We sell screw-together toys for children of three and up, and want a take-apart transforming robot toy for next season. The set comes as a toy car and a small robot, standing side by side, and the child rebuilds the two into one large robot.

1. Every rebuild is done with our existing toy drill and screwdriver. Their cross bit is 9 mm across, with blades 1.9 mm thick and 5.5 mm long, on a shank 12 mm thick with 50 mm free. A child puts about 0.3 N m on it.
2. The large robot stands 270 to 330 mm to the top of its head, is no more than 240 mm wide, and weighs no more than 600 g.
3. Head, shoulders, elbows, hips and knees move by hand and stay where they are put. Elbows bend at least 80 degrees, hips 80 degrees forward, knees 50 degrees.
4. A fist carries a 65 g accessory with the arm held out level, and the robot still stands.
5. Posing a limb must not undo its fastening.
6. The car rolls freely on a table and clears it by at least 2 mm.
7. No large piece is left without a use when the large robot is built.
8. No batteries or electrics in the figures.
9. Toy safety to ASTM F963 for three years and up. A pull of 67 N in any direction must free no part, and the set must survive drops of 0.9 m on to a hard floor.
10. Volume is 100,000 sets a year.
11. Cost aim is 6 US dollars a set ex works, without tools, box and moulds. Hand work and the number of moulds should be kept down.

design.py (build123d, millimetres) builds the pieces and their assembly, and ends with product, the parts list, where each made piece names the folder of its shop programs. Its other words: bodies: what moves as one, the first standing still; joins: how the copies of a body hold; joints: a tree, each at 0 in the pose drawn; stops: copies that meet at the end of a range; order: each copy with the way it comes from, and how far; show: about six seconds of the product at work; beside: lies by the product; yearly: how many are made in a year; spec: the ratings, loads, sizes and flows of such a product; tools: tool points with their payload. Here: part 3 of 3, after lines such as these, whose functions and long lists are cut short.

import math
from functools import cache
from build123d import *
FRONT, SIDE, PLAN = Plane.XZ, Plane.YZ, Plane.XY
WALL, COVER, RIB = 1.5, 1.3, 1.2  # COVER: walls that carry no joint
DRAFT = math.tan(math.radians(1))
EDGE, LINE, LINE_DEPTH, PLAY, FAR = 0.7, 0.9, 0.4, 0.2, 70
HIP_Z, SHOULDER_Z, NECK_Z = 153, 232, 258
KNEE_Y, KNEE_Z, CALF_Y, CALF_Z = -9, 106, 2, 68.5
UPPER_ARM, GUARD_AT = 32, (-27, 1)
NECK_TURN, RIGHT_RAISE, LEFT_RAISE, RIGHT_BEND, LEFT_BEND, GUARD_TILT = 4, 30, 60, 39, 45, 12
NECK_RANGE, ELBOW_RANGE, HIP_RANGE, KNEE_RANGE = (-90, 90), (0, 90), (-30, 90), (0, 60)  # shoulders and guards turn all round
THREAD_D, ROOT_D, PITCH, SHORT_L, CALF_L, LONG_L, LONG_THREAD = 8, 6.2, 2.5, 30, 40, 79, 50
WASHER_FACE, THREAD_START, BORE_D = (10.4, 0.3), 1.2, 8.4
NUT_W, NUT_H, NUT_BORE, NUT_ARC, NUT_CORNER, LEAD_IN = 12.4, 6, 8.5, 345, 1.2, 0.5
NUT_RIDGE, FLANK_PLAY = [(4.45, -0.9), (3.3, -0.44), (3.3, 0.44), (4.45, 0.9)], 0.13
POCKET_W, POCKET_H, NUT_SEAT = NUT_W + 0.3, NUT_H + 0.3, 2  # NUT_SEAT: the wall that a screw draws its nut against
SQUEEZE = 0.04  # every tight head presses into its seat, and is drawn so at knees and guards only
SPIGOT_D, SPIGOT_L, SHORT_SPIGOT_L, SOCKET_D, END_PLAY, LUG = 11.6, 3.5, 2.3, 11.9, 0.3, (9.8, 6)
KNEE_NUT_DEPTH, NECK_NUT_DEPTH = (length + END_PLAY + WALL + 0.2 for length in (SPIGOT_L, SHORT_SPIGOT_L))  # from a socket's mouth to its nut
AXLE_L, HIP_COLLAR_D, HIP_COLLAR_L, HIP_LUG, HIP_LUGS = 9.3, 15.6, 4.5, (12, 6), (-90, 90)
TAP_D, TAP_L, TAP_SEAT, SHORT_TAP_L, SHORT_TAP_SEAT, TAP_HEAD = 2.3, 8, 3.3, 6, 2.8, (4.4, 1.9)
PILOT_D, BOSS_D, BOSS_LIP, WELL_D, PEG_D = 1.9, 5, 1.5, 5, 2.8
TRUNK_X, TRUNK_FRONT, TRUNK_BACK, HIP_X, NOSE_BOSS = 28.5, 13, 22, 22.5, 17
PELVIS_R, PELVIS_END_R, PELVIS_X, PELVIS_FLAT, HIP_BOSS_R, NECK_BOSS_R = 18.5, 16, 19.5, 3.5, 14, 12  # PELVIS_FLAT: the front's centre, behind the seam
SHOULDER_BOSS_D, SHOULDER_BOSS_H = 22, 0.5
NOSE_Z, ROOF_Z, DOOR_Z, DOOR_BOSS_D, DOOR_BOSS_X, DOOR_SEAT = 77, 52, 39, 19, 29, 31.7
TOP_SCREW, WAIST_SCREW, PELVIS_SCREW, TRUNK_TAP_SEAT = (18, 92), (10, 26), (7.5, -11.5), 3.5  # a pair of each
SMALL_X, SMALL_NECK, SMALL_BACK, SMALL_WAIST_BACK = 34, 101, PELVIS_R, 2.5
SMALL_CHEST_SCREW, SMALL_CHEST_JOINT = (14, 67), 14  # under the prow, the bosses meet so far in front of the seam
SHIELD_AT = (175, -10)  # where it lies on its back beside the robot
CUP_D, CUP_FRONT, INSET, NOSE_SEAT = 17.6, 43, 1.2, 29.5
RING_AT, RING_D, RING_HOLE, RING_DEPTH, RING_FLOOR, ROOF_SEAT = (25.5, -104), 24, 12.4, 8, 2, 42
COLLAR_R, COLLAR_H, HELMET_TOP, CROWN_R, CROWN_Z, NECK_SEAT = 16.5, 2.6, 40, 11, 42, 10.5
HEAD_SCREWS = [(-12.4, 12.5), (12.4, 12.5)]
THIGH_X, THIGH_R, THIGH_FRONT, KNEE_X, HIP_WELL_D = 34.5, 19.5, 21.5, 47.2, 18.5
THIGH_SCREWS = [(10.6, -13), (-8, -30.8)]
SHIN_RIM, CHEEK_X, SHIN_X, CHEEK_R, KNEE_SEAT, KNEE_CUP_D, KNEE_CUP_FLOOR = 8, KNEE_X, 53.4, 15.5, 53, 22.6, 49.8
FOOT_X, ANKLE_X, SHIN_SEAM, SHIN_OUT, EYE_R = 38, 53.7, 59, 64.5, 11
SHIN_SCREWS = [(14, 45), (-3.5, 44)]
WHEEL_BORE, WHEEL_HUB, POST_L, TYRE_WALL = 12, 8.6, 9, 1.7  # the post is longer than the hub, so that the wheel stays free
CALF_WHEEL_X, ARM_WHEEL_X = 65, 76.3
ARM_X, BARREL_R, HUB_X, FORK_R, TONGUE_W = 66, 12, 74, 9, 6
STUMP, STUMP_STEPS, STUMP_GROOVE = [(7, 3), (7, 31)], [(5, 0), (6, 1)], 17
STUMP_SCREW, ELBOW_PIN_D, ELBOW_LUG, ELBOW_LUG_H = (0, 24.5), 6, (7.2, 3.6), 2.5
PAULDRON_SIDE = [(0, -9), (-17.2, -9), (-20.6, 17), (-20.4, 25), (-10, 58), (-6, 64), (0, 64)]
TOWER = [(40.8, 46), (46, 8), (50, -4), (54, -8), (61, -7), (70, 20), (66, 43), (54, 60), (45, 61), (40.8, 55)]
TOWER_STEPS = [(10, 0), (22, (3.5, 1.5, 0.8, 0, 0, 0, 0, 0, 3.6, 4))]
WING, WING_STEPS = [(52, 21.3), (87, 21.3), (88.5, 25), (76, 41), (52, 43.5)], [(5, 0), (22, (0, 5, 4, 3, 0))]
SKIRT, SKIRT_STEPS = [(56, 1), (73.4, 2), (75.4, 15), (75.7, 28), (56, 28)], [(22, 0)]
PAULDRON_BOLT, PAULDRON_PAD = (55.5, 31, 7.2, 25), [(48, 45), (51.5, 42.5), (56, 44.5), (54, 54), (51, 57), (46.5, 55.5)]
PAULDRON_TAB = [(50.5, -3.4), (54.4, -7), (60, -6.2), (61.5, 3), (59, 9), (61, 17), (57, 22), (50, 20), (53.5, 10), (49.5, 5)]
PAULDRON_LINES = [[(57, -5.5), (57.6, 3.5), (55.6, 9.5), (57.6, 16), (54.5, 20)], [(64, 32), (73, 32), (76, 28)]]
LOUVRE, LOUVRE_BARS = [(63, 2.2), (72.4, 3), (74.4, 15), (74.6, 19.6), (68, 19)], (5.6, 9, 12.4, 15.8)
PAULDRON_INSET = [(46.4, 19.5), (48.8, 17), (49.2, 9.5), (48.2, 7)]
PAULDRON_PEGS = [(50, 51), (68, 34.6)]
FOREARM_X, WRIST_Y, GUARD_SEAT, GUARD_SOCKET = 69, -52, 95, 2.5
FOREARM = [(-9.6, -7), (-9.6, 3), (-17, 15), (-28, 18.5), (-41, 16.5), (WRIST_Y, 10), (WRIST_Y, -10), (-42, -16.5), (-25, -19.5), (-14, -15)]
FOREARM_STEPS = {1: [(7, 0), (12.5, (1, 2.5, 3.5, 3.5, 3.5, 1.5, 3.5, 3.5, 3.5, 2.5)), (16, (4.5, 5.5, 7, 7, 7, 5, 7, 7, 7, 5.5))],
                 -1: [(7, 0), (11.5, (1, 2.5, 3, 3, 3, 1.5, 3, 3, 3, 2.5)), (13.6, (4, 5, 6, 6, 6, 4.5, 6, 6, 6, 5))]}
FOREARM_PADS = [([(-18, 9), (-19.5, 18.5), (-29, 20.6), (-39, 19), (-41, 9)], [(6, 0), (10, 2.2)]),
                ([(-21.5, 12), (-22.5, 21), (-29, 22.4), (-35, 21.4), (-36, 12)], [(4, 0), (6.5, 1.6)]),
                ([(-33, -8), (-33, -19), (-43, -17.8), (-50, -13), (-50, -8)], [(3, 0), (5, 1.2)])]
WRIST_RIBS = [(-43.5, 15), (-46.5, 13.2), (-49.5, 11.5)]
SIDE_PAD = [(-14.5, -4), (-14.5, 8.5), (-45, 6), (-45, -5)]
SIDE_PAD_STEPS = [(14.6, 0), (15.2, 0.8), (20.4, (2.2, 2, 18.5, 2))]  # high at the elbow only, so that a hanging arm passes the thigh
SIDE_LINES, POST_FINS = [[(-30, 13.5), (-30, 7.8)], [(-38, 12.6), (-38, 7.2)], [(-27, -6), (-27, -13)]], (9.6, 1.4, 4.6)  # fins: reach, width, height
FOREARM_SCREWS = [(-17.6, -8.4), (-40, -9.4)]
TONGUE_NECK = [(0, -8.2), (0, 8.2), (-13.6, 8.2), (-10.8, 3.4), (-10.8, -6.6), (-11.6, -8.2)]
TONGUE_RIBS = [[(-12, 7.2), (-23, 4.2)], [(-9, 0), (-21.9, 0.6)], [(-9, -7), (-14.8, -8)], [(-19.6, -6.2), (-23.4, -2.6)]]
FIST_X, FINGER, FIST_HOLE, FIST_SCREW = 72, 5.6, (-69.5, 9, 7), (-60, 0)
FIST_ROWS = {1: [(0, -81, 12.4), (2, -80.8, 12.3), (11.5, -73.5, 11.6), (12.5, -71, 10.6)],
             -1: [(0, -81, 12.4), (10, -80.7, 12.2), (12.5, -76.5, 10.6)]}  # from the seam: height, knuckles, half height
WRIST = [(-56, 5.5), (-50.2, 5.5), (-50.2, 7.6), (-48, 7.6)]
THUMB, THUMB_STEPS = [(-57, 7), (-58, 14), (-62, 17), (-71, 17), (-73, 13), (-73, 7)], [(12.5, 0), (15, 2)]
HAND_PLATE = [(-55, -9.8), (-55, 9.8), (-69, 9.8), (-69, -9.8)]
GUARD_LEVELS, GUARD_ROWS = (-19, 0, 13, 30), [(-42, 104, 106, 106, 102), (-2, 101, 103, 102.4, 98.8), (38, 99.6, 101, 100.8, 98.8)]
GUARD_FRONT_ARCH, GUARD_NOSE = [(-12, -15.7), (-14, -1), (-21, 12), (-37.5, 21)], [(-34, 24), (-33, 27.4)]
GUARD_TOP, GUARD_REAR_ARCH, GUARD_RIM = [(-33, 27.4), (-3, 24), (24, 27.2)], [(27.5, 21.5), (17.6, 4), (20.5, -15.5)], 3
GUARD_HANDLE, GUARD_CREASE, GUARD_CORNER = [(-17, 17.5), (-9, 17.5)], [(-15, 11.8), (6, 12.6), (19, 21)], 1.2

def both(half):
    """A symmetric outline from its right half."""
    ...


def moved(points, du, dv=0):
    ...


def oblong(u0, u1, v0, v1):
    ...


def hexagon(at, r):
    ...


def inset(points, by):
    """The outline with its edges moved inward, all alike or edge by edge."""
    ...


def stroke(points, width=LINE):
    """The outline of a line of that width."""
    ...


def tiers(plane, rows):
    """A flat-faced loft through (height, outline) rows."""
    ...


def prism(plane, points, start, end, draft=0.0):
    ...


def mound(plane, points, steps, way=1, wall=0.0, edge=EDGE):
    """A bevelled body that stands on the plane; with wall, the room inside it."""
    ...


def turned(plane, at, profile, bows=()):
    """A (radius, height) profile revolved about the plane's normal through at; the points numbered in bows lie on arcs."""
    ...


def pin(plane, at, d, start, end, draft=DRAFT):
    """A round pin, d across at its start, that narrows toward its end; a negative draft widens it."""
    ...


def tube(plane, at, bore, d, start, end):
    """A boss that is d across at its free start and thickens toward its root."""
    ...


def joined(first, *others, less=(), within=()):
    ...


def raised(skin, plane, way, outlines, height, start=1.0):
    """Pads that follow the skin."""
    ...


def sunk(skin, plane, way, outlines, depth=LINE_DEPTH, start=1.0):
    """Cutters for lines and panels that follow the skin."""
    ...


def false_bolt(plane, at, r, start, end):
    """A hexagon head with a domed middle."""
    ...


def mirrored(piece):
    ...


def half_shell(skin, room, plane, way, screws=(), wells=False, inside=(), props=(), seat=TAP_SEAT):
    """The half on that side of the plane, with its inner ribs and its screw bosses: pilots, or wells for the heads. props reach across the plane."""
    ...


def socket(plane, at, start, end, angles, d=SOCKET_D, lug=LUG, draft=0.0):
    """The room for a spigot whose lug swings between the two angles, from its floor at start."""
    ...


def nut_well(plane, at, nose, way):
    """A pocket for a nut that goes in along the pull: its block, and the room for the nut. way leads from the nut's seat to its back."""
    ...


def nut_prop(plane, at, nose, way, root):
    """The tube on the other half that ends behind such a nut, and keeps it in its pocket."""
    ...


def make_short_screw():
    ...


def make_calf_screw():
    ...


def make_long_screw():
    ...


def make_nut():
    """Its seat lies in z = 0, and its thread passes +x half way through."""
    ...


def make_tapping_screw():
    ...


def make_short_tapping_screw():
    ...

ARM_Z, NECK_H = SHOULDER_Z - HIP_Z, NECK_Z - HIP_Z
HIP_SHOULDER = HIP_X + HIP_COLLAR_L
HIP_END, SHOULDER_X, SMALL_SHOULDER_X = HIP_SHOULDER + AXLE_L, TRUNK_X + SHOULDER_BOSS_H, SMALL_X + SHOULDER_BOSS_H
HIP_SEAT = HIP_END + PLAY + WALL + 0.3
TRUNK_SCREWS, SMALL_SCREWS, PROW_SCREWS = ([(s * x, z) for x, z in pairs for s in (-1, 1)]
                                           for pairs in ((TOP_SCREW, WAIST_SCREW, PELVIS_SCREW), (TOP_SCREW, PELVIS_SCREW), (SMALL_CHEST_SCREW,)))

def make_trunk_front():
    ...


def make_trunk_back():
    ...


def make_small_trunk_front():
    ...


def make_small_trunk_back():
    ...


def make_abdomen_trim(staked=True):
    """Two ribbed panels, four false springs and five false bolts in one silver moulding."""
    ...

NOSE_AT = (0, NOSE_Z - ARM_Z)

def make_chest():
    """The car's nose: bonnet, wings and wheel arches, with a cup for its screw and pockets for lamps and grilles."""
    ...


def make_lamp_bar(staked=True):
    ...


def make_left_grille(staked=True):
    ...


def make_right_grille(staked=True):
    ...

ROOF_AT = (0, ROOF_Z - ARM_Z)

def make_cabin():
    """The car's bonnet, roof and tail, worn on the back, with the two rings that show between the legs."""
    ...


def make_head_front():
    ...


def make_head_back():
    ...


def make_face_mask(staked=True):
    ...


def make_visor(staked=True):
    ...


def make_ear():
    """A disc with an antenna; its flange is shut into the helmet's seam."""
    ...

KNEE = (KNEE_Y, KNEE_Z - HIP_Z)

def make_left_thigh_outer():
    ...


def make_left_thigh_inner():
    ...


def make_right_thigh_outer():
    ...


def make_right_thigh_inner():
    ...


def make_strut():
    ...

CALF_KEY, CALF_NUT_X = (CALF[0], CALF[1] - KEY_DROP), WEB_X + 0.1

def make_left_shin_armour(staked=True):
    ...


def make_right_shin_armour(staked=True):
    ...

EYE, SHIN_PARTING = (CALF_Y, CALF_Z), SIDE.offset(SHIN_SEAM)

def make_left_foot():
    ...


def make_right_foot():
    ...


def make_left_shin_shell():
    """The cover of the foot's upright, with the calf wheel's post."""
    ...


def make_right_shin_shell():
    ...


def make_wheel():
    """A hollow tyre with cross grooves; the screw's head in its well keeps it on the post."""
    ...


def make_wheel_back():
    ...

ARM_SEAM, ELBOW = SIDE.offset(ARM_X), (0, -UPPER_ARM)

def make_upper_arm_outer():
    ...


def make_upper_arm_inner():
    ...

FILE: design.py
@cache
def pauldron_half(pegs):
    """The left front half, with pegs or with sockets."""
    def body(wall):
        profile = prism(SIDE, inset(moved(PAULDRON_SIDE[:1], 3) + PAULDRON_SIDE[1:-1] + moved(PAULDRON_SIDE[-1:], 3), wall), 30, 100)
        return joined(*(mound(FRONT, points, steps, 1, wall, 0) for points, steps in ((TOWER, TOWER_STEPS), (WING, WING_STEPS), (SKIRT, SKIRT_STEPS))),
                      within=[profile])

    x, z, r, high = PAULDRON_BOLT
    plain = body(0)
    with BuildPart() as skin:
        add(plain)
        add(raised(plain, FRONT, 1, [PAULDRON_PAD], 2.2, 8))
        add(raised(plain, FRONT, 1, [PAULDRON_TAB, LOUVRE, PAULDRON_INSET], 0.7, 14))
        add(sunk(plain, FRONT, 1, [stroke(PAULDRON_LINES[0]), *(oblong(62.6, 76, v - LINE / 2, v + LINE / 2) for v in LOUVRE_BARS)], -0.1, 14),
            mode=Mode.SUBTRACT)
        add(sunk(plain, FRONT, 1, [stroke(PAULDRON_LINES[1])], LINE_DEPTH, 10), mode=Mode.SUBTRACT)
        add(tiers(FRONT, [(15, hexagon((x, z), r + 1)), (high - 1, hexagon((x, z), r - 2.2))]))
        add(false_bolt(FRONT, (x, z), r - 2.3, high - 2, high - 0.2))
    stump_x, stump_y = STUMP_STEPS[-1][0] + PLAY, STUMP[0][0] + PLAY
    ribs = [prism(FRONT, oblong(30, 100, v - 0.75, v + 0.75), -1, 25, -0.01) for v in (STUMP_GROOVE, STUMP[1][1] - 3)]
    posts = [pin(FRONT, at, PEG_D + 0.6, -1, 25, -0.01) if pegs else tube(FRONT, at, PEG_D + PLAY, BOSS_D, -1, 25) for at in PAULDRON_PEGS]
    with BuildPart() as half:
        add(half_shell(skin.part, joined(body(COVER), pin(FRONT, (x, z), 8, 14, high - 2.5, 0.2)), FRONT, 1, inside=ribs + posts))
        add(prism(SIDE, both([(15.3, -12), (15.3, 0), (10, 9.5), (0, BARREL_R + 1.2)]), 30, 100), mode=Mode.SUBTRACT)
        add(prism(FRONT, oblong(ARM_X - stump_x, ARM_X + stump_x, 8, STUMP_GROOVE + 2), 0, 6.3, 0.01), mode=Mode.SUBTRACT)
        add(prism(FRONT, oblong(ARM_X - stump_x, ARM_X + stump_x, 8, STUMP_GROOVE - 1.2), 0, stump_y, 0.01), mode=Mode.SUBTRACT)
        add(prism(FRONT, oblong(ARM_X - stump_x, ARM_X + stump_x, STUMP_GROOVE + 2, STUMP[1][1] + 1), 0, stump_y, 0.01), mode=Mode.SUBTRACT)
        if pegs:
            add([pin(FRONT, at, PEG_D, 0.8, -2.8, 0) for at in PAULDRON_PEGS])
    return half.part


def make_pauldron_pegged():
    """In front on the left shoulder, behind on the right."""
    return pauldron_half(True)


def make_pauldron_socketed():
    """In front on the right shoulder, behind on the left."""
    return mirrored(pauldron_half(False))


FOREARM_SEAM, FIST_SEAM = SIDE.offset(FOREARM_X), SIDE.offset(FIST_X)
FOREARM_SIDE = FOREARM_X + FOREARM_STEPS[1][-1][0]
GUARD_NUT_X = FOREARM_SIDE - 1.8


def forearm_half(way):
    """The outer half (1) has the guard's post and nut, the inner (-1) the elbow's tongue; between them they trap the wrist."""
    lobes = [(FOREARM, FOREARM_STEPS[way]), *FOREARM_PADS] + [(SIDE_PAD, SIDE_PAD_STEPS)] * (way < 0)
    with BuildPart() as skin:
        for points, steps in lobes:
            add(mound(FOREARM_SEAM, points, steps, way))
        add([turned(FOREARM_SEAM, at, [(0, 0), (1.2, 0), (1.1, way * 4), (0.5, way * 5), (0, way * 5)]) for at in WRIST_RIBS])
        if way > 0:
            add(turned(SIDE, GUARD_AT, [(0, FOREARM_SIDE - WALL), (7.4, FOREARM_SIDE - WALL), (7.2, GUARD_SEAT - 4.5), (SPIGOT_D / 2, GUARD_SEAT - 4.5),
                                        (SPIGOT_D / 2 - 0.05, GUARD_SEAT - 0.4), (SPIGOT_D / 2 - 0.4, GUARD_SEAT), (0, GUARD_SEAT)]))
            reach, wide, high = POST_FINS
            for u, v in ((reach, wide / 2), (wide / 2, reach)):
                add(prism(SIDE, moved(oblong(-u, u, -v, v), *GUARD_AT), FOREARM_SIDE - 1, FOREARM_SIDE + high, DRAFT))
        else:
            add([prism(FOREARM_SEAM, stroke(line), LINE_DEPTH - FOREARM_STEPS[-1][-1][0], -14.2) for line in SIDE_LINES], mode=Mode.SUBTRACT)
    room = joined(*(mound(FOREARM_SEAM, points, steps, way, WALL) for points, steps in (lobes[0], lobes[1], *lobes[4:])))
    nut = (SIDE, GUARD_AT, GUARD_NUT_X, -1)
    block, pocket = nut_well(*nut)
    inside = [block] if way > 0 else [prism(FOREARM_SEAM, stroke(rib, WALL), 1, -25, -0.01) for rib in TONGUE_RIBS]
    with BuildPart() as half:
        add(half_shell(skin.part, room, FOREARM_SEAM, way, FOREARM_SCREWS, way < 0, inside, [nut_prop(*nut, 40)] * (way < 0)))
        reach = abs(FIST_X + way * 5.6 - FOREARM_X)
        add(prism(FOREARM_SEAM, oblong(WRIST_Y - 2, WRIST_Y + 3, -WRIST[0][1] - 0.15, WRIST[0][1] + 0.15), 0, way * reach, 0.01), mode=Mode.SUBTRACT)
        add(prism(FOREARM_SEAM, oblong(WRIST[2][0] - 0.2, WRIST[3][0] + 0.2, -WRIST[2][1] - 0.2, WRIST[2][1] + 0.2), 0, way * reach, 0.01), mode=Mode.SUBTRACT)
        if way > 0:
            add(pocket, mode=Mode.SUBTRACT)
            add(pin(SIDE, GUARD_AT, BORE_D, GUARD_SEAT, GUARD_NUT_X, -DRAFT), mode=Mode.SUBTRACT)
        else:
            r = FORK_R - 0.3
            add(pin(FOREARM_SEAM, (0, 0), 2 * r, 0, -TONGUE_W))
            add(prism(FOREARM_SEAM, TONGUE_NECK, 0, -TONGUE_W, DRAFT))
            bore = ELBOW_PIN_D + END_PLAY
            add(pin(FOREARM_SEAM, (0, 0), bore, 0, -TONGUE_W - 1, 0.01), mode=Mode.SUBTRACT)
            for turn in (0, 180):
                add(socket(FOREARM_SEAM, (0, 0), -ELBOW_LUG_H - END_PLAY, 1, [turn + a for a in ELBOW_RANGE], bore, ELBOW_LUG), mode=Mode.SUBTRACT)
    return half.part


@cache
def make_left_forearm_outer():
    return forearm_half(1)


@cache
def make_left_forearm_inner():
    return forearm_half(-1)


def make_right_forearm_outer():
    return mirrored(make_left_forearm_outer())


def make_right_forearm_inner():
    return mirrored(make_left_forearm_inner())

def fist_half(way):
    """The back of the hand (1) or its thumb side (-1); the oblong hole takes the shield's hook."""
    def outline(front, half, back, grooves):
        fingers = [(front + y, k * FINGER + z) for k in (-1, 0, 1) for y, z in ((0, -0.6), (0.8, 0), (0, 0.6))] if grooves else []
        return [(back, half - 2.5), (back, 2.5 - half), (back - 3, -half), (front + 3.5, -half), (front, 2.8 - half), *fingers, (front, half - 2.8),
                (front + 3.5, half), (back - 3, half)]

    rows, back = FIST_ROWS[way], WRIST_Y - 0.2
    wrist = [*WRIST, *((y, -z) for y, z in reversed(WRIST))]
    with BuildPart() as skin:
        add(tiers(FIST_SEAM, [(way * h, outline(front, half, back - 0.02 * h, True)) for h, front, half in rows]))
        add(prism(FIST_SEAM, wrist, 0, way * 5.5, 0.01))
        if way > 0:
            add(mound(FIST_SEAM.offset(10), HAND_PLATE, [(2.8, 0), (3.8, 1.2)]))
        else:
            add(mound(FIST_SEAM, THUMB, THUMB_STEPS, -1))
            add([prism(FIST_SEAM, oblong(-78, -64, k * FINGER - LINE / 2, k * FINGER + LINE / 2), 0.5 - rows[-1][0], -20) for k in (-1, 0, 1)],
                mode=Mode.SUBTRACT)
    inner = [(way * min(h, rows[-1][0] - WALL), outline(front + WALL + 0.5, half - WALL, back - WALL - 0.02 * h, False)) for h, front, half in rows[:3]]
    room = joined(tiers(FIST_SEAM, inner), prism(FIST_SEAM, oblong(-56, -49.5, -3.8, 3.8), 0, way * 3.8, DRAFT),
                  *[prism(FIST_SEAM, inset(THUMB, WALL), 0, WALL - rows[-1][0], DRAFT)] * (way < 0))
    y, long, wide = FIST_HOLE
    with BuildPart() as half:
        add(half_shell(skin.part, room, FIST_SEAM, way, [FIST_SCREW], way < 0))
        add(prism(FIST_SEAM, oblong(y - long / 2, y + long / 2, -20, 20), 0, way * wide / 2, 0.01), mode=Mode.SUBTRACT)
    return half.part


def make_fist_outer():
    return fist_half(1)


@cache
def make_left_fist_inner():
    return fist_half(-1)


def make_right_fist_inner():
    return mirrored(make_left_fist_inner())


@cache
def make_left_guard():
    """The car's door, between its two wheel arches, on the forearm's post."""
    sections = []
    for y, *xs in GUARD_ROWS:
        points = [(x, y, z) for x, z in zip(xs, GUARD_LEVELS)]
        sections.append(Wire([Edge.make_spline(points), *Wire.make_polygon([points[-1], (70, y, GUARD_LEVELS[-1]), (70, y, GUARD_LEVELS[0]), points[0]],
                close=False).edges()]))
    skin = Solid.make_loft(sections)
    back = lambda depth: skin.moved(Pos(-depth, 0, 0))

    def door(by, corner=0.0):
        """The door's outline between its two wheel arches, with draft and rounded corners."""
        corners = [*GUARD_FRONT_ARCH, *GUARD_NOSE[:1], *GUARD_TOP, *GUARD_REAR_ARCH]
        with BuildPart() as body:
            for x, more in ((80, 0), (110, 2.1)):
                p = inset(corners, by + more)
                with BuildSketch(SIDE.offset(x)) as outline:
                    with BuildLine():
                        Spline(*p[:4])
                        Polyline(*p[3:6])
                        Spline(*p[5:8])
                        Line(*p[7:9])
                        Spline(*p[8:])
                        Line(p[-1], p[0])
                    make_face()
                    if corner:
                        fillet(outline.vertices(), corner)
            loft(ruled=True)
        return body.part

    cup = CUP_D / 2
    with BuildPart() as guard:
        add(door(-1.3, GUARD_CORNER))
        add(skin, mode=Mode.INTERSECT)
        add(back(GUARD_RIM), mode=Mode.SUBTRACT)
        add(joined(door(0.9), within=[back(WALL + 0.2)]), mode=Mode.SUBTRACT)
        add(joined(prism(SIDE, stroke(GUARD_HANDLE, 2), 90, 110), within=[back(-0.8)], less=[back(1)]))
        add(joined(prism(SIDE, stroke(GUARD_CREASE), 90, 110), within=[back(-LINE_DEPTH)], less=[back(1)]))
        socket_r, mouth = SOCKET_D / 2, GUARD_SEAT - GUARD_SOCKET
        add(joined(turned(SIDE, (0, 0), [(0, mouth), (socket_r + RIB, mouth), (socket_r + RIB + 0.1, GUARD_SEAT), (cup + RIB, GUARD_SEAT), (cup + RIB + 0.3, 110),
                                         (0, 110)]), within=[back(1)]))
        add(turned(SIDE, (0, 0), [(0, 85), (socket_r + 0.1, 85), (socket_r, GUARD_SEAT), (BORE_D / 2, GUARD_SEAT), (BORE_D / 2, GUARD_SEAT + 2),
                                  (cup - 0.2, GUARD_SEAT + 2), (cup + 0.2, 112), (0, 112)]), mode=Mode.SUBTRACT)
    return guard.part


def make_right_guard():
    return mirrored(make_left_guard())


# ---------------------------------------------------------------- places
SIDES = {1: "left", -1: "right"}
RAISE, BEND = {1: LEFT_RAISE, -1: RIGHT_RAISE}, {1: LEFT_BEND, -1: RIGHT_BEND}
at_hip, at_shoulder, at_knee, at_floor = Pos(0, 0, HIP_Z), Pos(0, 0, SHOULDER_Z), Pos(0, KNEE_Y, KNEE_Z), Pos(0, 0, 0)
at_head, about_face = Pos(0, 0, NECK_Z) * Rot(0, 0, NECK_TURN), Rot(0, 0, 180)
at_arm = {s: at_shoulder * Rot(-RAISE[s], 0, 0) for s in SIDES}
at_forearm = {s: at_arm[s] * Pos(0, *ELBOW) * Rot(90 - BEND[s], 0, 0) for s in SIDES}
at_guard = {s: at_forearm[s] * Pos(0, *GUARD_AT) * Rot(GUARD_TILT, 0, 0) for s in SIDES}
at_shield = Pos(*SHIELD_AT, SMALL_BACK) * Rot(-90, 0, 0)


def across(frame, side, x, at, facing=1):
    """A place on an axis across the robot, with its z outward on that side (inward for facing -1)."""
    return frame * Pos(side * x, *at) * Rot(0, 90 * side * facing, 0)


def lengthwise(frame, y, at):
    """A place on an axis from front to back, with its z away from the middle."""
    return frame * Pos(at[0], y, at[1]) * Rot(-math.copysign(90, y), 0, 0)


# Play screws by name: the seat of the head, how far under it the nut's seat lies, and the body that holds the nut
SHORT = {"neck": (Pos(0, 0, NECK_Z + NECK_SEAT), NECK_SEAT + NECK_NUT_DEPTH, "trunk"),
         "nose": (lengthwise(at_shoulder, -NOSE_SEAT, NOSE_AT), NOSE_SEAT - NOSE_BOSS + NECK_NUT_DEPTH, "trunk"),
         "roof": (lengthwise(at_shoulder, ROOF_SEAT, ROOF_AT), ROOF_SEAT - TRUNK_BACK + NUT_SEAT, "trunk")}
CALVES, LONG, WHEELS, SHORT_TAPPING = {}, {}, {}, {}
# Nuts that have no screw in this form
SPARE_NUTS = {"shield neck": at_shield * Pos(0, 0, SMALL_NECK - NECK_NUT_DEPTH), "shield right hip": across(at_shield, -1, HIP_X - NUT_SEAT, (0, 0)),
              "shield right shoulder": across(at_shield, -1, SMALL_X - NUT_SEAT, (0, ARM_Z))}
TAPPING = {"trunk": [lengthwise(at_hip, TRUNK_TAP_SEAT, at) for at in TRUNK_SCREWS], "head": [lengthwise(at_head, TAP_SEAT, at) for at in HEAD_SCREWS],
           "shield": [lengthwise(at_shield * Pos(0, -ahead, 0), TRUNK_TAP_SEAT, at)
                      for ahead, places in ((0, SMALL_SCREWS), (SMALL_CHEST_JOINT, PROW_SCREWS)) for at in places]}
for s, side in SIDES.items():
    SHORT[f"{side} hip"] = (across(at_hip, s, HIP_SEAT, (0, 0)), HIP_SEAT - HIP_X + NUT_SEAT, "trunk")
    SHORT[f"{side} knee"] = (across(at_knee, s, KNEE_SEAT - SQUEEZE, (0, 0)), KNEE_SEAT - SQUEEZE - KNEE_X + KNEE_NUT_DEPTH, f"{side} thigh")
    SHORT[f"{side} guard"] = (across(at_forearm[s], s, GUARD_SEAT + 2 - SQUEEZE, GUARD_AT), GUARD_SEAT + 2 - SQUEEZE - GUARD_NUT_X, f"{side} forearm")
    CALVES[f"{side} calf"] = (across(at_floor, s, CALF_WHEEL_X + POST_L, EYE), CALF_WHEEL_X + POST_L - CALF_NUT_X, f"{side} shin")
    LONG[f"{side} shoulder"] = (across(at_shoulder, s, ARM_WHEEL_X + POST_L, (0, 0)), ARM_WHEEL_X + POST_L - TRUNK_X + NUT_SEAT, "trunk")
    SPARE_NUTS[f"{side} door"] = across(at_hip, s, TRUNK_X - NUT_SEAT, (0, DOOR_Z))
    WHEELS[f"{side} shoulder wheel"], WHEELS[f"{side} calf wheel"] = across(at_shoulder, s, ARM_WHEEL_X, (0, 0)), across(at_floor, s, CALF_WHEEL_X, EYE)
    TAPPING[f"{side} thigh"] = [across(at_hip, s, THIGH_X - TAP_SEAT, at, -1) for at in THIGH_SCREWS]
    TAPPING[f"{side} elbow"] = [across(at_arm[s], s, ARM_X - TONGUE_W / 2 - WALL, ELBOW, -1)]
    TAPPING[f"{side} forearm"] = [across(at_forearm[s], s, FOREARM_X - TAP_SEAT, at, -1) for at in FOREARM_SCREWS]
    TAPPING[f"{side} fist"] = [across(at_forearm[s], s, FIST_X - TAP_SEAT, FIST_SCREW, -1)]
    SHORT_TAPPING[f"{side} shin"] = [across(at_floor, s, SHIN_SEAM - SHORT_TAP_SEAT, at, -1) for at in SHIN_SCREWS]
    SHORT_TAPPING[f"{side} stump"] = [across(at_arm[s], s, ARM_X - SHORT_TAP_SEAT, STUMP_SCREW, -1)]
# The car and the small robot need two short screws more than the large robot; the shield keeps them
SHORT["shield left hip"] = (across(at_shield, 1, HIP_END, (0, 0)), HIP_END - HIP_X + NUT_SEAT, "trunk")
SHORT["shield left shoulder"] = (across(at_shield, 1, SMALL_SHOULDER_X + AXLE_L, (0, ARM_Z)), SHOULDER_BOSS_H + AXLE_L + NUT_SEAT, "trunk")
PLAY_SCREWS = SHORT | CALVES | LONG
LENGTH = {key: length for table, length in ((SHORT, SHORT_L), (CALVES, CALF_L), (LONG, LONG_L)) for key in table}
NUTS = {key: seat * Pos(0, 0, -depth) for key, (seat, depth, _) in PLAY_SCREWS.items()} | SPARE_NUTS

# The car, from the chassis's hip axis. Cabin and its screw stay where they are; short screws hold the rest, and seat on the axles' ends, clear of the wheels
CAR_NOSE = Pos(0, 0, NECK_H) * Rot(-90, 0, 0) * Pos(0, NOSE_BOSS, -NOSE_AT[1])
CAR_DOORS = {s: Pos(s * (DOOR_SEAT - GUARD_SEAT), 0, DOOR_Z) * Rot(-90, 0, 0) for s in SIDES}
CAR_WHEELS = [across(Pos(), s, x + END_PLAY, (0, z)) for s in SIDES for x, z in ((SHOULDER_X, ARM_Z), (HIP_SHOULDER, 0))]
# The small robot, from its hip axis. The thighs sit as on the chassis; each black shin goes straight on a knee, with its calf screw
SMALL_HEAD = Pos(0, 0, SMALL_NECK)
SMALL_ARMS = {s: Pos(s * (SMALL_X - TRUNK_X), 0, ARM_Z) for s in SIDES}
SMALL_FEET = {s: Pos(s * (KNEE_X - ANKLE_X), KNEE[0] - CALF_Y, KNEE[1] - CALF_Z) for s in SIDES}


def tightened(key):
    """A play screw's place, turned until its thread bears on the nut's."""
    seat, depth, _ = PLAY_SCREWS[key]
    return seat * Rot(0, 0, 360 * (depth + (NUT_H - PITCH) / 2 + THREAD_START - LENGTH[key] - FLANK_PLAY) / PITCH)


if __name__ == "__main__":
    ear, strut, wheel, wheel_back, nut = make_ear(), make_strut(), make_wheel(), make_wheel_back(), make_nut()
    arm_outer, arm_inner, fist_outer = make_upper_arm_outer(), make_upper_arm_inner(), make_fist_outer()
    pegged, socketed = make_pauldron_pegged(), make_pauldron_socketed()
    short_screw, calf_screw, long_screw = make_short_screw(), make_calf_screw(), make_long_screw()
    tapping, short_tapping = make_tapping_screw(), make_short_tapping_screw()
    assembly = Compound(children=[
        at_hip * make_trunk_front(),  # Trunk front-1
        at_hip * make_trunk_back(),  # Trunk back-1
        at_hip * make_abdomen_trim(),  # Abdomen trim-1
        at_shoulder * make_chest(),  # Chest-1
        at_shoulder * make_lamp_bar(),  # Lamp bar-1
        at_shoulder * make_left_grille(),  # Left grille-1
        at_shoulder * make_right_grille(),  # Right grille-1
        at_shoulder * make_cabin(),  # Cabin-1
        at_head * make_head_front(),  # Head front-1
        at_head * make_head_back(),  # Head back-1
        at_head * make_face_mask(),  # Face mask-1
        at_head * make_visor(),  # Visor-1
        at_head * ear,  # Ear-1
        at_head * about_face * ear,  # Ear-2
        at_hip * make_left_thigh_outer(),  # Left thigh outer-1
        at_hip * make_left_thigh_inner(),  # Left thigh inner-1
        at_hip * make_right_thigh_outer(),  # Right thigh outer-1
        at_hip * make_right_thigh_inner(),  # Right thigh inner-1
        *[at_hip * Pos(s * THIGH_X, 0, 0) * strut for s in SIDES],  # Strut
        at_knee * make_left_shin_armour(),  # Left shin armour-1
        at_knee * make_right_shin_armour(),  # Right shin armour-1
        at_floor * make_left_foot(),  # Left foot-1
        at_floor * make_right_foot(),  # Right foot-1
        at_floor * make_left_shin_shell(),  # Left shin shell-1
        at_floor * make_right_shin_shell(),  # Right shin shell-1
        at_arm[1] * arm_outer,  # Upper arm outer-1
        at_arm[-1] * about_face * arm_outer,  # Upper arm outer-2
        at_arm[1] * arm_inner,  # Upper arm inner-1
        at_arm[-1] * about_face * arm_inner,  # Upper arm inner-2
        at_arm[1] * pegged,  # Pauldron pegged-1
        at_arm[-1] * about_face * pegged,  # Pauldron pegged-2
        at_arm[1] * about_face * socketed,  # Pauldron socketed-1
        at_arm[-1] * socketed,  # Pauldron socketed-2
        at_forearm[1] * make_left_forearm_outer(),  # Left forearm outer-1
        at_forearm[1] * make_left_forearm_inner(),  # Left forearm inner-1
        at_forearm[-1] * make_right_forearm_outer(),  # Right forearm outer-1
        at_forearm[-1] * make_right_forearm_inner(),  # Right forearm inner-1
        at_forearm[1] * fist_outer,  # Fist outer-1
        at_forearm[-1] * Rot(0, 180, 0) * fist_outer,  # Fist outer-2
        at_forearm[1] * make_left_fist_inner(),  # Left fist inner-1
        at_forearm[-1] * make_right_fist_inner(),  # Right fist inner-1
        at_guard[1] * make_left_guard(),  # Left guard-1
        at_guard[-1] * make_right_guard(),  # Right guard-1
        at_shield * make_small_trunk_front(),  # Small trunk front-1
        at_shield * make_small_trunk_back(),  # Small trunk back-1
        *[place * wheel for place in WHEELS.values()],  # Wheel
        *[place * wheel_back for place in WHEELS.values()],  # Wheel back
        *[tightened(key) * short_screw for key in SHORT],  # Short screw
        *[tightened(key) * calf_screw for key in CALVES],  # Calf screw
        *[tightened(key) * long_screw for key in LONG],  # Long screw
        *[place * nut for place in NUTS.values()],  # Nut
        *[place * tapping for places in TAPPING.values() for place in places],  # Tapping screw
        *[place * short_tapping for places in SHORT_TAPPING.values() for place in places],  # Short tapping screw
    ])

# ---------------------------------------------------------------- product
RED, BLACK, GREY, YELLOW = "#ee2a1e plastic", "#2b2f35 plastic", "#a9adb3 plastic", "#ffc800 plastic"
STAKED = ["Abdomen trim", "Lamp bar", "Left grille", "Right grille", "Face mask", "Visor", "Left shin armour", "Right shin armour"]
FINISHES = {
    RED: ["Chest", "Cabin", "Small trunk front", "Small trunk back", "Head front", "Head back", "Pauldron pegged", "Pauldron socketed",
          *(f"{side} {name}" for side in ("Left", "Right") for name in ("shin armour", "forearm outer", "forearm inner", "guard"))],
    BLACK: ["Trunk front", "Trunk back", "Wheel", "Wheel back", "Fist outer",
            *(f"{side} {name}" for side in ("Left", "Right") for name in ("grille", "foot", "shin shell", "fist inner"))],
    GREY: ["Upper arm outer", "Upper arm inner", *(f"{side} thigh {half}" for side in ("Left", "Right") for half in ("outer", "inner"))],
    YELLOW: ["Short screw", "Calf screw", "Long screw"], "#f58a0c plastic": ["Visor"], "#666b73 plastic": ["Strut"], "white plastic": ["Nut"],
    "#e4e7eb paint": ["Abdomen trim", "Lamp bar", "Face mask", "Ear"]}
pieces = {name: {"folder": name.lower().replace(" ", "_"), "material": "PA6" if name == "Nut" else "ABS", "finish": finish}
          | ({"set": True} if name in STAKED else {}) for finish, names in FINISHES.items() for name in names}
pieces |= {"Tapping screw": {"bought": f"TAPPING {TAP_D}x{TAP_L}"}, "Short tapping screw": {"bought": f"TAPPING {TAP_D}x{SHORT_TAP_L}"}}

SCREW = {key: f"{name} screw-{k}" for name, table in (("Short", SHORT), ("Calf", CALVES), ("Long", LONG)) for k, key in enumerate(table, 1)}
NUT = {key: f"Nut-{k}" for k, key in enumerate(NUTS, 1)}
WHEEL = {key: [f"Wheel-{k}", f"Wheel back-{k}"] for k, key in enumerate(WHEELS, 1)}
TAPS = {key: [] for key in TAPPING | SHORT_TAPPING}
for name, table in (("Tapping screw", TAPPING), ("Short tapping screw", SHORT_TAPPING)):
    for k, key in enumerate((key for key, places in table.items() for _ in places), 1):
        TAPS[key].append(f"{name}-{k}")


def point(place):
    return [round(v, 3) for v in place.position]


def heading(place, way=(0, 0, 1)):
    return [round(v, 5) for v in (place * Pos(way)).position - place.position]


def put(copies, way=None, travel=40):
    return {"put": [copies] if isinstance(copies, str) else copies} | ({"from": list(way), "travel": travel} if way else {})


def screw_in(key):
    seat = PLAY_SCREWS[key][0]
    return put(SCREW[key], heading(seat), LENGTH[key] + 35) | {"lead": PITCH, "at": point(seat)}


def hinge(name, on, moves, place, axis, **more):
    return {"name": name, "type": "hinge", "on": on, "moves": moves, "at": point(place), "axis": axis, **more}


def from_pose(swing, pose):
    return [a - pose for a in swing]


AHEAD, BEHIND, ABOVE, FORWARD = (0, -1, 0), (0, 1, 0), (0, 0, 1), [-1, 0, 0]
INSETS = ["Lamp bar-1", "Left grille-1", "Right grille-1"]
face, nape = heading(at_head, AHEAD), heading(at_head, BEHIND)
bodies = {"trunk": ["Trunk front-1", "Trunk back-1"], "head": ["Head front-1", "Head back-1", "Face mask-1", "Visor-1", "Ear-1", "Ear-2", *TAPS["head"]]}
joins = [["Abdomen trim-1", "Trunk front-1", "stake"], *([copy, "Chest-1", "stake"] for copy in INSETS),
         *([copy, "Head front-1", "stake"] for copy in ("Face mask-1", "Visor-1")), *([*pair, "glue"] for pair in WHEEL.values())]
joints = [hinge("neck", "trunk", "head", at_head, [0, 0, 1], range=from_pose(NECK_RANGE, NECK_TURN), holds_by=[SCREW["neck"], "Head front-1"])]
stops = [{"joint": "neck", "at": a, "between": ["Head front-1", "Trunk back-1"]} for a in from_pose(NECK_RANGE, NECK_TURN)]
order = [
    put("Trunk front-1"), put("Abdomen trim-1", AHEAD),
    put([NUT[key] for key in ("nose", "roof", "neck", "left hip", "right hip", "left shoulder", "right shoulder", "left door", "right door")], BEHIND, 50),
    put("Trunk back-1", BEHIND, 50), put(TAPS["trunk"], BEHIND),
    {"group": "chest", "steps": [put("Chest-1"), *(put(copy, AHEAD) for copy in INSETS)]},
    put("@chest", AHEAD, 60), screw_in("nose"), put("Cabin-1", BEHIND), screw_in("roof")]
for n, (s, side) in enumerate(SIDES.items(), 1):
    Side, out, inward = side.title(), (s, 0, 0), (-s, 0, 0)
    thigh, foot = [f"{Side} thigh outer-1", f"{Side} thigh inner-1", f"Strut-{n}"], [f"{Side} foot-1", f"{Side} shin shell-1"]
    upper, forearm = [f"Upper arm outer-{n}", f"Upper arm inner-{n}"], [f"{Side} forearm outer-1", f"{Side} forearm inner-1"]
    fist, arm_taps = [f"Fist outer-{n}", f"{Side} fist inner-1"], TAPS[f"{side} elbow"] + TAPS[f"{side} stump"]
    armour, guard, pauldron = f"{Side} shin armour-1", f"{Side} guard-1", [f"Pauldron pegged-{n}", f"Pauldron socketed-{n}"][::s]
    bodies |= {f"{side} thigh": thigh + TAPS[f"{side} thigh"], f"{side} shin": [armour, *foot, *TAPS[f"{side} shin"]],
               f"{side} upper arm": upper + pauldron + arm_taps,
               f"{side} forearm": forearm + fist + TAPS[f"{side} forearm"] + TAPS[f"{side} fist"], f"{side} guard": [guard]}
    joins += [[*pauldron, "glue"], [armour, NUT[f"{side} calf"], "stake"]]
    elbow = from_pose(ELBOW_RANGE, BEND[s])
    joints += [
        hinge(f"{side} shoulder", "trunk", f"{side} upper arm", across(at_shoulder, s, SHOULDER_X, (0, 0)), FORWARD,
              holds_by=[SCREW[f"{side} shoulder"], upper[0]]),
        hinge(f"{side} elbow", f"{side} upper arm", f"{side} forearm", across(at_arm[s], s, ARM_X, ELBOW), FORWARD, range=elbow,
              holds_by=[upper[1], forearm[1]]),
        hinge(f"{side} guard", f"{side} forearm", f"{side} guard", across(at_guard[s], s, GUARD_SEAT, (0, 0)), [1, 0, 0],
              holds_by=[SCREW[f"{side} guard"], guard]),
        hinge(f"{side} hip", "trunk", f"{side} thigh", across(at_hip, s, HIP_X, (0, 0)), FORWARD, range=list(HIP_RANGE),
              holds_by=[SCREW[f"{side} hip"], thigh[1]], lifted=True, after={f"{side} shoulder": 110 - RAISE[s]}),  # a level leg would meet a lowered fist
        hinge(f"{side} knee", f"{side} thigh", f"{side} shin", across(at_knee, s, KNEE_X, (0, 0)), [1, 0, 0], range=list(KNEE_RANGE),
              holds_by=[SCREW[f"{side} knee"], armour], lifted=True)]
    for name, on in ((f"{side} shoulder wheel", f"{side} upper arm"), (f"{side} calf wheel", f"{side} shin")):
        bodies[name] = list(WHEEL[name])
        joints.append(hinge(name, on, name, WHEELS[name], [1, 0, 0]))
        order.append({"group": name, "steps": [put(WHEEL[name][0]), put(WHEEL[name][1], inward)]})
    stops += [{"joint": f"{side} {name}", "at": a, "between": pair} for name, swing, pairs in (
        ("elbow", elbow, [[upper[0], forearm[1]]] * 2),
        ("hip", HIP_RANGE, [[thigh[1], "Trunk back-1"], [thigh[1], "Trunk front-1"]]), ("knee", KNEE_RANGE, [[armour, thigh[0]]] * 2))
              for a, pair in zip(swing, pairs)]
    order += [
        {"group": f"{side} foot", "steps": [put(foot[1]), put(foot[0], inward, 60), put(TAPS[f"{side} shin"], inward)]},
        {"group": f"{side} shin", "steps": [put(armour), put(NUT[f"{side} calf"], BEHIND), put(f"@{side} foot", out, 60),
                                            put(f"@{side} calf wheel", out), screw_in(f"{side} calf")]},
        {"group": f"{side} leg", "steps": [put(thigh[0]), put([NUT[f"{side} knee"], thigh[2]], inward), put(thigh[1], inward),
                                           put(TAPS[f"{side} thigh"], inward), put(f"@{side} shin", out, 60), screw_in(f"{side} knee")]},
        put(f"@{side} leg", out, 60), screw_in(f"{side} hip"),
        {"group": f"{side} fist", "steps": [put(fist[0]), put(fist[1], inward), put(TAPS[f"{side} fist"], inward)]},
        {"group": f"{side} forearm", "steps": [put(forearm[0]), put(NUT[f"{side} guard"], inward), put(f"@{side} fist", inward), put(forearm[1], inward),
                                               put(TAPS[f"{side} forearm"], inward)]},
        {"group": f"{side} arm", "steps": [put(upper[0]), put(f"@{side} forearm", inward, 60), put(upper[1], inward), put(arm_taps, inward),
                                           put(pauldron[0], heading(at_arm[s], AHEAD), 25), put(pauldron[1], heading(at_arm[s], BEHIND), 25)]},
        put(f"@{side} arm", out, 60), put(f"@{side} shoulder wheel", out), screw_in(f"{side} shoulder"), put(guard, out), screw_in(f"{side} guard")]
order += [{"group": "head", "steps": [put("Head front-1"), put("Face mask-1", face), put("Visor-1", face), put(["Ear-1", "Ear-2"], nape),
                                      put("Head back-1", nape), put(TAPS["head"], nape)]}, put("@head", ABOVE), screw_in("neck")]
SHIELD_NUTS, SHIELD_SCREWS, shield_back = [NUT[key] for key in NUTS if "shield" in key], [key for key in SHORT if "shield" in key], heading(at_shield, BEHIND)
order += [{"group": "shield", "steps": [put("Small trunk front-1"), put(SHIELD_NUTS, shield_back), put("Small trunk back-1", shield_back),
                                        put(TAPS["shield"], shield_back), *map(screw_in, SHIELD_SCREWS)]}, put("@shield", ABOVE)]

# The child turns the play screws out, to build the car and the small robot. Cabin, head, limbs, guards and wheels then come off as the nose does;
# only the nose's way off is listed
UNSCREWED = {key: round(360 * (LENGTH[key] - depth) / PITCH) for key, (_, depth, _) in PLAY_SCREWS.items()}
for key, (seat, _, body) in PLAY_SCREWS.items():
    name = f"{key} screw"
    bodies[body].append(NUT[key])
    bodies[name] = [SCREW[key]]
    joints.append({"name": name, "type": "screw", "on": body, "moves": name, "at": point(seat), "axis": heading(seat), "pitch": PITCH,
                   "range": [0, UNSCREWED[key]], "comes_out": True})
bodies["chest"] = ["Chest-1", *INSETS]
joints.append({"name": "chest off", "type": "slide", "on": "trunk", "moves": "chest", "at": point(SHORT["nose"][0]), "axis": list(AHEAD),
               "range": [0, 2 * NECK_BOSS_R], "comes_out": True, "after": {"nose screw": UNSCREWED["nose"]}})

product = {
    "name": "Take-apart transforming robot toy",
    "yearly": 100000,
    "pieces": pieces, "bodies": bodies, "joins": joins, "joints": joints, "stops": stops, "order": order,
    # The small robot's trunk lies by until it is hooked into a fist as a shield. The set's drill and screwdriver are tools of their own
    "beside": ["Small trunk front-1", "Small trunk back-1", *SHIELD_NUTS, *TAPS["shield"], *(SCREW[key] for key in SHIELD_SCREWS)],
    "tools": [{"on": f"Fist outer-{n}", "at": point(across(at_forearm[s], s, FIST_X, (FIST_HOLE[0], 0))), "payload_kg": 0.065}
              for n, s in enumerate(SIDES, 1)],
    "show": [
        {"move": {"neck": -45, "right shoulder": 60, "left shoulder": -60, "left elbow": -45}, "seconds": 1.2},
        {"move": {"neck": 50, "right elbow": 50, "left shoulder": 80, "left guard": 180, "right shoulder wheel": 360, "left shoulder wheel": 360},
         "seconds": 1.2},
        {"move": {"neck": 0, "left hip": 60, "left knee": 55, "left elbow": 40, "right elbow": -30, "left guard": 0, "left calf wheel": 360}, "seconds": 1.1},
        {"move": {"left hip": 0, "left knee": 0, "right guard": 180}, "seconds": 0.7},
        {"move": {"right hip": 60, "right knee": 55, "left shoulder": -30, "right shoulder": 90, "right calf wheel": 360}, "seconds": 1.1},
        {"move": {"right hip": 0, "right knee": 0, "left elbow": 0, "right elbow": 0, "left shoulder": 0}, "seconds": 0.8},
        {"move": {"right shoulder": 0, "right guard": 0}, "seconds": 0.7}],
    "spec": {"size": [None, None, 300], "grams": 430},
}
